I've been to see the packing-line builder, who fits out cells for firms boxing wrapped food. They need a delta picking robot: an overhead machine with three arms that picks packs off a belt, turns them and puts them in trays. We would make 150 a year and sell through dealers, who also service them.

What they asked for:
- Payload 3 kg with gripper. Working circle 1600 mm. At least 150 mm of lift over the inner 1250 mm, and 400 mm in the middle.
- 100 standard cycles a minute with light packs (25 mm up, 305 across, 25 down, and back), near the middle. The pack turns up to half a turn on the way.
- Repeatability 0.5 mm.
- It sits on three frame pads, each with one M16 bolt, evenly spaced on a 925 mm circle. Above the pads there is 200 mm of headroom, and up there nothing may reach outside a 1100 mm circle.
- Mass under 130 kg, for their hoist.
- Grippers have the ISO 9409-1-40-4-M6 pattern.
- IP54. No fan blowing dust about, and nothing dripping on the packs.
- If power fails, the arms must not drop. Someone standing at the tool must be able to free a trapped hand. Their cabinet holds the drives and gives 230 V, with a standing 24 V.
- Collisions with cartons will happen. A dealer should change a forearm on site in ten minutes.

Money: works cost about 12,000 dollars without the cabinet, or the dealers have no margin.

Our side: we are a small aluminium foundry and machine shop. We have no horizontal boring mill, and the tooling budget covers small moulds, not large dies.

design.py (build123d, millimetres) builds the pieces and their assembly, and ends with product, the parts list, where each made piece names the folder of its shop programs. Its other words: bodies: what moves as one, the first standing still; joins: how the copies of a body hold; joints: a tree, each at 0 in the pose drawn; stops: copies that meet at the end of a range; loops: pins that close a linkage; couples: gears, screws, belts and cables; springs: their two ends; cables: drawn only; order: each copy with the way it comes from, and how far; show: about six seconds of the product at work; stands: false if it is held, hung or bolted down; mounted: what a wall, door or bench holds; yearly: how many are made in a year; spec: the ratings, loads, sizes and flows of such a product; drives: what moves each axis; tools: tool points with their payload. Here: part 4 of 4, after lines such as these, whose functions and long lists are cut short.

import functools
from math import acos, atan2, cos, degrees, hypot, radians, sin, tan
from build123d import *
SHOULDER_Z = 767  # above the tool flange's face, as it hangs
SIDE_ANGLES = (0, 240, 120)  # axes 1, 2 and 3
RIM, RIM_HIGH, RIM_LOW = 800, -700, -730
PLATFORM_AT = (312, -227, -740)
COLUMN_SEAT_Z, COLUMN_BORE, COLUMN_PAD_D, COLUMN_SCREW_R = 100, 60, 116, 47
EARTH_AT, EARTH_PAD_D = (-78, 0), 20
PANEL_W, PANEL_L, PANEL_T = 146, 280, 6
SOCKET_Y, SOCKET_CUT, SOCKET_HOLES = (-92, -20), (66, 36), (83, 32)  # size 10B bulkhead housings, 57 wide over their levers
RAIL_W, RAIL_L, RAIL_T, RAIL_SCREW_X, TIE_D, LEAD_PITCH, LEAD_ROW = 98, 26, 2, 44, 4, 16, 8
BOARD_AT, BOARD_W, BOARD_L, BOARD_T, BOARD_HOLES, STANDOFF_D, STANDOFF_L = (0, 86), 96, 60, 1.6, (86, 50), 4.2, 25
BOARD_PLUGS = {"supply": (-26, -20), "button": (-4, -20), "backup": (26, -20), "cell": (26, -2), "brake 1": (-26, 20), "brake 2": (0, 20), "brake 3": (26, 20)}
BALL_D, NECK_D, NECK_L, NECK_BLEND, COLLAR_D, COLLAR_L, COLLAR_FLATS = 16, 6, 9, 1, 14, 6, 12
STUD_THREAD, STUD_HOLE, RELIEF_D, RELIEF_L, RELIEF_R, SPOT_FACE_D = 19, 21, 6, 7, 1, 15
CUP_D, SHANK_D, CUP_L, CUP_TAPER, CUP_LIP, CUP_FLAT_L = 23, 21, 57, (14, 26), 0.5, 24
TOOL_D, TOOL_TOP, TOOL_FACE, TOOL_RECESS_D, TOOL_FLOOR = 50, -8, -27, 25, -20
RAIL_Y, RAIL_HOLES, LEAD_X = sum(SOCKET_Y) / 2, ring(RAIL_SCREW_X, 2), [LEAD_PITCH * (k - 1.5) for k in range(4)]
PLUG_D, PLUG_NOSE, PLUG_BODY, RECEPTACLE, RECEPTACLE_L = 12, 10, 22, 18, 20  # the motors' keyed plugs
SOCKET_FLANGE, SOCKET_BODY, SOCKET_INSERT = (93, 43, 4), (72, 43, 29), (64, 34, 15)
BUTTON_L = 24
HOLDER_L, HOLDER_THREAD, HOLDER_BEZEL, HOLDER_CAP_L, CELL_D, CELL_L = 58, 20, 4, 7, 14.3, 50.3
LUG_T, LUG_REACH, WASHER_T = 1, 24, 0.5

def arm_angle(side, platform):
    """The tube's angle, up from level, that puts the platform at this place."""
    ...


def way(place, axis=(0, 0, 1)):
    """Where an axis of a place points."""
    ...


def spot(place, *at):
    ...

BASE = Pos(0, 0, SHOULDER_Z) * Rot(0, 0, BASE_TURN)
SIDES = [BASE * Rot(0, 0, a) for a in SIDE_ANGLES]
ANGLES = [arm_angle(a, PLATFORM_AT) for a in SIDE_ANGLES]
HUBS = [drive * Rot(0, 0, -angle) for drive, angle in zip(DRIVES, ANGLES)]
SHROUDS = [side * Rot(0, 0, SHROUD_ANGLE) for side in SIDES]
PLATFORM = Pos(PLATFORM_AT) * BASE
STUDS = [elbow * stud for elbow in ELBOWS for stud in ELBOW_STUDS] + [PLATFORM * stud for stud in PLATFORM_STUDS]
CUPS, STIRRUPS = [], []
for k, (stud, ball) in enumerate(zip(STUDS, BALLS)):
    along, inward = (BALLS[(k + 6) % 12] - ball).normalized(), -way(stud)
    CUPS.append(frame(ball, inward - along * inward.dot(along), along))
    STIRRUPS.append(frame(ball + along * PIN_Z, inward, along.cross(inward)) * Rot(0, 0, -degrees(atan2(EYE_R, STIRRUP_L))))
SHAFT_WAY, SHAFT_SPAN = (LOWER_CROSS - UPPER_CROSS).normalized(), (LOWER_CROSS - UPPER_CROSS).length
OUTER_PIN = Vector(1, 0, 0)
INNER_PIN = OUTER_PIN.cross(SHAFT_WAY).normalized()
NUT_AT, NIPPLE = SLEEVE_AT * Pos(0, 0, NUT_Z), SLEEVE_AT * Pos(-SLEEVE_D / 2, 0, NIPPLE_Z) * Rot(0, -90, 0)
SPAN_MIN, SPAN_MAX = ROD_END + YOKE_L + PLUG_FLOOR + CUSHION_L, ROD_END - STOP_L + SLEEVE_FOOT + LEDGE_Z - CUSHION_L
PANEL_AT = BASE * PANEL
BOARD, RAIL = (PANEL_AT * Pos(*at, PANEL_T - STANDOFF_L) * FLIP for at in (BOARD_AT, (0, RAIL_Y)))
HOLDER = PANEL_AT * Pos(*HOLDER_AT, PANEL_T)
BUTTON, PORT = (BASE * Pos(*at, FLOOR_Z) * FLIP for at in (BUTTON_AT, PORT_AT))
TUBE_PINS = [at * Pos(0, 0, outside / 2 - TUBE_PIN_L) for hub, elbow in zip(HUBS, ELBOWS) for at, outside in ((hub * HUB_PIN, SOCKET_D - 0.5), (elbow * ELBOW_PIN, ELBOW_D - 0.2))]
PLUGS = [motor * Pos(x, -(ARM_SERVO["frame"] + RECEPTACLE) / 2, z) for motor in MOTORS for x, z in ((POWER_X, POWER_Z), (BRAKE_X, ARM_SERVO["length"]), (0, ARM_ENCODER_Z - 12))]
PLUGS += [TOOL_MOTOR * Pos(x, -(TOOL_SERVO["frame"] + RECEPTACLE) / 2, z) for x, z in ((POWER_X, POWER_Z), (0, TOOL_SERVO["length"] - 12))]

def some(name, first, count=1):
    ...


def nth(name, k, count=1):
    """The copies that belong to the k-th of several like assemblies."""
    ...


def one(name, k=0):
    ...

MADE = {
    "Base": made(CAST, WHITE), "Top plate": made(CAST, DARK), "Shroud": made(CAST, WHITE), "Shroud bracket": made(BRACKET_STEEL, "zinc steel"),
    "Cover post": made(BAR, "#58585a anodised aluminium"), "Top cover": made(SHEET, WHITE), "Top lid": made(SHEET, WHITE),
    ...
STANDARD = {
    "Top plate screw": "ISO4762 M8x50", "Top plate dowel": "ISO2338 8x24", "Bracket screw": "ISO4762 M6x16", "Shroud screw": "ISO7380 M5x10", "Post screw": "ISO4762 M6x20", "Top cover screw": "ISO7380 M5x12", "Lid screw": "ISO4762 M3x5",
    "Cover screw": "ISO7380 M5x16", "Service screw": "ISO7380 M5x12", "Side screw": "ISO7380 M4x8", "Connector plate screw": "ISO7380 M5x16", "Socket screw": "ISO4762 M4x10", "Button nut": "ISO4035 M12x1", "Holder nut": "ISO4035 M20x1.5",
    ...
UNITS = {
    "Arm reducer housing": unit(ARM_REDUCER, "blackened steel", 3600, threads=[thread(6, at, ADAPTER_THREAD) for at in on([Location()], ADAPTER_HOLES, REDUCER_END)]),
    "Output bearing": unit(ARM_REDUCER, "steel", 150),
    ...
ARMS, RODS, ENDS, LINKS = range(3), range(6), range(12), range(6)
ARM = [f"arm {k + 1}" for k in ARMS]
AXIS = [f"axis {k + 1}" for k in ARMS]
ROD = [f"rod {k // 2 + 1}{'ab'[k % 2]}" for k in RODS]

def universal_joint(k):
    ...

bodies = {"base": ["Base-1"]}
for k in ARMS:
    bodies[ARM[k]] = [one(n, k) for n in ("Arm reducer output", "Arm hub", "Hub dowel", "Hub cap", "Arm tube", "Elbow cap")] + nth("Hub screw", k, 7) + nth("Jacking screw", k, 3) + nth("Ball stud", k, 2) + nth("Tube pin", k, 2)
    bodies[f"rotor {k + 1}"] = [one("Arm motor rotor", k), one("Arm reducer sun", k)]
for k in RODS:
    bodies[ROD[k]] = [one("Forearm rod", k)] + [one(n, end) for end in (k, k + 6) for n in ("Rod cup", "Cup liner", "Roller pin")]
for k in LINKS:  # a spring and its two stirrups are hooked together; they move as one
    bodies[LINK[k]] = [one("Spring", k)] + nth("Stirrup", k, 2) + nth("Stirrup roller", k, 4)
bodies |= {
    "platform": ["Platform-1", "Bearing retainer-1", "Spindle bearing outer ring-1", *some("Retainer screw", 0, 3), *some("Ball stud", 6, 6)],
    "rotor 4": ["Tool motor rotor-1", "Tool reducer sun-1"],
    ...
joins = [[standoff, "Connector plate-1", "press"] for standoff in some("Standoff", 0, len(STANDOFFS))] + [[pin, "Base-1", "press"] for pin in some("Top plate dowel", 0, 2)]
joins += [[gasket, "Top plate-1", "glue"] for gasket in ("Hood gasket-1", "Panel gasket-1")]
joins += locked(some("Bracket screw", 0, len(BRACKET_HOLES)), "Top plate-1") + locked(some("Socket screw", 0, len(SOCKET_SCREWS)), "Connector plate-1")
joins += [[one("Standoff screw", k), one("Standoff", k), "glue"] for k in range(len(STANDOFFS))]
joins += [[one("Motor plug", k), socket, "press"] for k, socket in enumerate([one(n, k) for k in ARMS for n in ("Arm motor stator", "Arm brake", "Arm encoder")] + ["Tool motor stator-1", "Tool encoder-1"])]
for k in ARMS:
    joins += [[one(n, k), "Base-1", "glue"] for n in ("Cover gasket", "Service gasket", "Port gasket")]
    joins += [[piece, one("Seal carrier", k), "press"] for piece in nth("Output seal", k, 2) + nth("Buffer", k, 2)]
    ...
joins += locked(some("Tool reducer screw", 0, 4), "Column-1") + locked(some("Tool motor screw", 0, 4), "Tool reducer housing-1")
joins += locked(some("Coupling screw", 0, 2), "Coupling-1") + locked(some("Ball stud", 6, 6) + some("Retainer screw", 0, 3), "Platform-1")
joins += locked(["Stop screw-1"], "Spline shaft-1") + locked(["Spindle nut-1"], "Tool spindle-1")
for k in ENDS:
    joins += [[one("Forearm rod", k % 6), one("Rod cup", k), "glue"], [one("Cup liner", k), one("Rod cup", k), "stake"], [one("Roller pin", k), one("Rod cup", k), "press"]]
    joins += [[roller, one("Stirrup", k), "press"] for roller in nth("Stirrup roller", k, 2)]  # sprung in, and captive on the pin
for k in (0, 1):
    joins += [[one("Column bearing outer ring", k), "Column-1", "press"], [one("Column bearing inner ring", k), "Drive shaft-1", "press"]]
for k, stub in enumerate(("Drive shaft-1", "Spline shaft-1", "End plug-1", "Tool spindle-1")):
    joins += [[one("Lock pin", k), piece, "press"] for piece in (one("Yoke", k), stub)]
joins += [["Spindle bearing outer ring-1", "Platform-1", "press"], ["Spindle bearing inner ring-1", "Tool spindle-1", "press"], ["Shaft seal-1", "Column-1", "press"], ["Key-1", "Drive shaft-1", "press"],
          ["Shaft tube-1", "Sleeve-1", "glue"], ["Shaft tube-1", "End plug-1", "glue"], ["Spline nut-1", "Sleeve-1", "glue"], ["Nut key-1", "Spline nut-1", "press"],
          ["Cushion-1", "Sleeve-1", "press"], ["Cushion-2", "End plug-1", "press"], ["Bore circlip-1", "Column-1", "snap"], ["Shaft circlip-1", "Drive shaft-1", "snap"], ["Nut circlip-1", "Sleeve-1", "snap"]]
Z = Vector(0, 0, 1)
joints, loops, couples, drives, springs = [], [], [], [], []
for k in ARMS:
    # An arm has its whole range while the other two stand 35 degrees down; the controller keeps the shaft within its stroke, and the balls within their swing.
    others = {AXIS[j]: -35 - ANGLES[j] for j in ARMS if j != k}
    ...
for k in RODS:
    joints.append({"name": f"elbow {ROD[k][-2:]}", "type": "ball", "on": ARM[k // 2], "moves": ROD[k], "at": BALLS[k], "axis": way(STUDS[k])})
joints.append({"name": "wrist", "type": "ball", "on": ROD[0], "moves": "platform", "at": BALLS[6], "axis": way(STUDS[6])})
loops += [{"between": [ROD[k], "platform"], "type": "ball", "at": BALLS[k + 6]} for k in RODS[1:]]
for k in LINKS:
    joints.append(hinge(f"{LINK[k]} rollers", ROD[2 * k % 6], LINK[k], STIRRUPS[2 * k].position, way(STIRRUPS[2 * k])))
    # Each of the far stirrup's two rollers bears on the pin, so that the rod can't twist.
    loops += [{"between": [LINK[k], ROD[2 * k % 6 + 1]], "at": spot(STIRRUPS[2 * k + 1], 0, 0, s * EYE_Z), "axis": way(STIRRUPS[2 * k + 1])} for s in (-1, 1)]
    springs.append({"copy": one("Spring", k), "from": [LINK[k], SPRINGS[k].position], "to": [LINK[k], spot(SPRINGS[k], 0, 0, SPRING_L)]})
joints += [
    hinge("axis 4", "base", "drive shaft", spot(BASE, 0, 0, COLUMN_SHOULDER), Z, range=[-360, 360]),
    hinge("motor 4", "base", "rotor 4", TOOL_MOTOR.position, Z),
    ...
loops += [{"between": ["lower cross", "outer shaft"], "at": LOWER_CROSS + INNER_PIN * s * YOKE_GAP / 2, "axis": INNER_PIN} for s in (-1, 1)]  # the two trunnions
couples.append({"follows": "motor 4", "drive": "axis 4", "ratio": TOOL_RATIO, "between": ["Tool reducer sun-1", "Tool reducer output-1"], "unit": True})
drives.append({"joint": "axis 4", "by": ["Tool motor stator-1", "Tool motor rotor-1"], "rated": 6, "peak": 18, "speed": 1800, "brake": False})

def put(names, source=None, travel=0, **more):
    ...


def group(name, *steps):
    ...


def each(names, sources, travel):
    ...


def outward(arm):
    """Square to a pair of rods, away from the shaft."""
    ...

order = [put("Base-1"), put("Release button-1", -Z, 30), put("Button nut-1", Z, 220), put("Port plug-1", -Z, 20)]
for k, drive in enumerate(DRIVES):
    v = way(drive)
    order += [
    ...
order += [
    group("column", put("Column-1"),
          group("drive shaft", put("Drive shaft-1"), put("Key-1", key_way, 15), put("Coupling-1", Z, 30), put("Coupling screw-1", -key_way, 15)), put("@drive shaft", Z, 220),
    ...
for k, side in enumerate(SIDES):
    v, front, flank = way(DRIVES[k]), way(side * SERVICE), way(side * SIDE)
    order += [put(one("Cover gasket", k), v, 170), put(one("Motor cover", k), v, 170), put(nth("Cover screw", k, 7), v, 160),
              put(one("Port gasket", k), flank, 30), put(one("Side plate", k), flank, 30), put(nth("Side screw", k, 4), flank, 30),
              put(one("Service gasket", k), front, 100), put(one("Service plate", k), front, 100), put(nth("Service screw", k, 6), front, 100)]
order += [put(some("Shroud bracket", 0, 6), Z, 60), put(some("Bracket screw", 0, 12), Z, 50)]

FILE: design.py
for k, shroud in enumerate(SHROUDS):
    order += [put(one("Shroud", k), way(shroud, (1, 0, 0)), 150), put(nth("Shroud screw", k, 4), way(shroud, (1, 0, 0)), 80)]
for k, hub in enumerate(HUBS):
    v, along = way(hub), way(hub, (1, 0, 0))
    order += [
        group(ARM[k], put(one("Arm hub", k)), put(one("Hub dowel", k), v, 25), put(nth("Jacking screw", k, 3), v, 20), put(one("Arm tube", k), along, 50), put(one("Elbow cap", k), along, 30),
              put(nth("Tube pin", k, 2), way(TUBE_PINS[2 * k]), 15), *each(nth("Ball stud", k, 2), (-v, v), 30)),
        put(f"@{ARM[k]}", -v, 60), put(nth("Hub screw", k, 7), -v, 120), put(one("Hub cap", k), -v, 20),
    ]
order += [
    group("platform", put("Platform-1"), put(["Spindle bearing outer ring-1", "Spindle bearing inner ring-1"], Z, 25), put("Bearing retainer-1", Z, 15), put(some("Retainer screw", 0, 3), Z, 20),
          put("Tool spindle-1", -Z, 45), put("Spindle nut-1", Z, 25), *each(some("Ball stud", 6, 6), map(way, STUDS[6:]), STUD_HOLE)),
    group("shaft", put(["Spline shaft-1", "Spline nut-1"]), put("Nut key-1", way(NUT_AT, (1, 0, 0)), 10),
          group("sleeve", put("Sleeve-1"), put("Cushion-1", SHAFT_WAY, 80), put("Grease nipple-1", way(NIPPLE), 15)), put("@sleeve", SHAFT_WAY, 470), put("Nut circlip-1", -SHAFT_WAY, 210),
          put("Rod stop-1", SHAFT_WAY, 20), put("Stop washer-1", SHAFT_WAY, 10), put("Stop screw-1", SHAFT_WAY, 25), put("Shaft tube-1", SHAFT_WAY, 420),
          group("end plug", put("End plug-1"), put("Cushion-2", -SHAFT_WAY, 20)), put("@end plug", SHAFT_WAY, 35),
          put(universal_joint(0), -SHAFT_WAY, 25), put("Lock pin-2", INNER_PIN, 30), put(universal_joint(1), SHAFT_WAY, 25), put("Lock pin-3", INNER_PIN, 30)),
    put("@shaft", -Z, 400), put("Lock pin-1", OUTER_PIN, 30), put("@platform", -Z, 70), put("Lock pin-4", OUTER_PIN, 45),
]
for k in RODS:
    steps = [put(one("Forearm rod", k))]
    for end in (k, k + 6):
        cup, pin = CUPS[end], way(STIRRUPS[end])
        steps += [put(one("Rod cup", end), -way(cup), 25), put(one("Cup liner", end), way(cup, (1, 0, 0)), 25),
                  group(f"stirrup {end + 1}", put(one("Stirrup", end)), *(put(roller, path=[pin * 8 * s, pin * 8 * s - way(STIRRUPS[end], (20, 0, 0))]) for roller, s in zip(nth("Stirrup roller", end, 2), (-1, 1)))),
                  put(f"@stirrup {end + 1}", way(cup, (1, 0, 0)), 30), put(one("Roller pin", end), pin, 45)]
    off = way(CUPS[k], (-CUP_LIP - BALL_D / 2 - 0.3, 0, 0))
    order += [group(ROD[k], *steps), put(f"@{ROD[k]}", path=[off, off + outward(k // 2) * 60])]
order += [put(one("Spring", k), outward(k % 3), 40) for k in LINKS]


def cable(diameter, finish, *points):
    """A lead inside the base, through (place, direction) pairs."""
    return {"d": diameter, "finish": finish, "through": [["base", at, Vector(heading).normalized()] for at, heading in points]}


def up_to(end):
    """The last stretch of a lead that rises into a socket or a plug of the board."""
    return [(end - Z * 25, Z), (end, Z)]


def socket_pin(socket, x, y):
    return spot(PANEL_AT, x, SOCKET_Y[socket] + y, PANEL_T - SOCKET_INSERT[2])


def board_plug(name):
    return spot(BOARD, *BOARD_PLUGS[name], BOARD_T + 8)


cables = []
for k, side in enumerate(SIDES):
    leads = ((9, "orange rubber", socket_pin(0, LEAD_X[k], LEAD_ROW)), (5, "black rubber", board_plug(f"brake {k + 1}")), (7, "green rubber", socket_pin(1, LEAD_X[k], -LEAD_ROW)))
    for n, (plug, (diameter, finish, end)) in enumerate(zip(PLUGS[3 * k:], leads)):
        tail = spot(side.inverse() * plug, 0, 0, -PLUG_BODY)
        riser, level = spot(side, tail.X, 163, 170), SHOULDER_Z + 225 + 14 * n + 12 * k
        toward = Vector(end.X - riser.X, end.Y - riser.Y, 0)
        middle = (riser + end) / 2 + (toward.normalized().cross(Z) * (-130 if n == 1 else 130) if k == 1 else Vector())
        cables.append(cable(diameter, finish, (spot(side, tail), way(side, (0, -1, 0))), (spot(side, tail.X, 195, tail.Z), way(side, (0, -1, 0))), (spot(side, tail.X, 163, tail.Z + 32), Z), (riser, Z),
                            (Vector(middle.X, middle.Y, level), toward + Z * (0 if k == 1 else toward.length / 2)), *up_to(end)))
for plug, socket, finish in zip(PLUGS[9:], (0, 1), ("orange rubber", "green rubber")):
    tail, s = spot(BASE.inverse() * plug, 0, 0, -PLUG_BODY), 12 * socket
    cables.append(cable(7, finish, (spot(BASE, tail), -Z), (spot(BASE, tail.X, -44, 335), -Z), (spot(BASE, 45, -75 - s, 280 - s), way(BASE, (1, 0, 0))), (spot(BASE, 95 + s, 40, 270 - s), way(BASE, (0, 1, 0))), *up_to(socket_pin(socket, LEAD_X[3], (LEAD_ROW, -LEAD_ROW)[socket]))))
for start, end, diameter in ((socket_pin(0, -LEAD_PITCH, -LEAD_ROW), board_plug("supply"), 5), (socket_pin(1, 0, LEAD_ROW), board_plug("backup"), 3), (spot(HOLDER, 0, 0, -HOLDER_L), board_plug("cell"), 3)):
    cables.append(cable(diameter, "black rubber", (start, -Z), ((start + end) / 2 - Z * (end - start).length / 2, end - start), (end, Z)))
cables.append(cable(4, "black rubber", (spot(BUTTON, 0, 0, -BUTTON_L), Z), (spot(BASE, 150, -70, 200), way(BASE, (-0.3, 1, 0.2))), (spot(BASE, 70, 110, 200), way(BASE, (-1, 1, 0))), *up_to(board_plug("button"))))
cables.append(cable(4, "#b8c020 rubber", (spot(BASE, EARTH_AT[0] - LUG_REACH, 0, COLUMN_SEAT_Z + 2.5), way(BASE, (-1, 0, 0))), (spot(BASE, -135, 10, 150), Z), (spot(BASE, -30, 150, 215), way(BASE, (1, 1, 0.3))), *up_to(socket_pin(0, 0, -LEAD_ROW))))


def reach(x, y, z, turn, seconds):
    return {"move": {**{AXIS[k]: arm_angle(SIDE_ANGLES[k], (x, y, z)) - ANGLES[k] for k in ARMS}, "axis 4": turn}, "seconds": seconds}


product = {
    "name": "Four-axis delta picking robot",
    "yearly": 150,
    "pieces": {**{name: {"folder": name.lower().replace(" ", "_"), **piece} for name, piece in MADE.items()}, **{name: {"bought": size, "finish": "stainless steel"} for name, size in STANDARD.items()}, **UNITS},
    "bodies": bodies, "joins": joins, "joints": joints, "loops": loops, "couples": couples, "drives": drives, "springs": springs,
    "stops": [{"joint": "telescope", "at": SPAN_MIN - SHAFT_SPAN, "between": ["Rod stop-1", "Cushion-2"]}, {"joint": "telescope", "at": SPAN_MAX - SHAFT_SPAN, "between": ["Rod stop-1", "Cushion-1"]}],
    "tools": [{"on": "Tool spindle-1", "at": spot(PLATFORM, 0, 0, TOOL_FACE), "payload_kg": 3}],
    # The guarded cell and the cabinet, with its four servo drives, 24 V supply and two-channel stop circuit, are left out; the stop takes the torque off the drives and the 24 V off the brakes.
    # An idle drive shorts its motor's windings, so the arms sink at 0.2 m/s while the release button is held.
    # 230 V three-phase from drives 1 to 3, 6.6 A rated and 20 A peak: power socket, orange 4 x 1.5 mm2 lead, arm motor.
    # 230 V three-phase from drive 4, 1.6 A rated and 4.8 A peak: power socket, orange 4 x 0.75 mm2 lead, tool motor.
    # 24 V, 2.4 A, from the cabinet's brake output or its standing supply through the release button: power socket, brake board, black 2 x 0.75 mm2 lead, each brake (0.8 A), with a 33 V suppressor across it.
    # 5 V, 0.2 A, and serial data from each drive: feedback socket, green screened lead, encoder, which also reads the winding's PTC. 3.6 V from the cell, through the board's fuse and diode, joins these at the feedback socket and keeps their count.
    # Earth: power socket, 2.5 mm2 lead, its own screw in the keel.
    "cables": cables,
    "order": order,
    "show": [reach(380, -200, -900, 0, 0.6), reach(380, -200, -800, 0, 0.4), reach(-400, 150, -820, 180, 0.9), reach(-400, 150, -1000, 180, 0.5), reach(-400, 150, -820, 180, 0.4),
             reach(60, -430, -820, -90, 0.8), reach(60, -430, -980, -90, 0.5), reach(60, -430, -820, -90, 0.4), reach(0, RIM, RIM_HIGH, 90, 1.2), reach(0, RIM, RIM_LOW, 90, 0.4), reach(0, RIM, RIM_HIGH, 90, 0.4), reach(*PLATFORM_AT, 0, 1.2)],
    "stands": False, "mounted": ["Top plate-1"],
    "spec": {"grams": 120000, "volts": 230, "watts": 3200, "ip": 54},
}
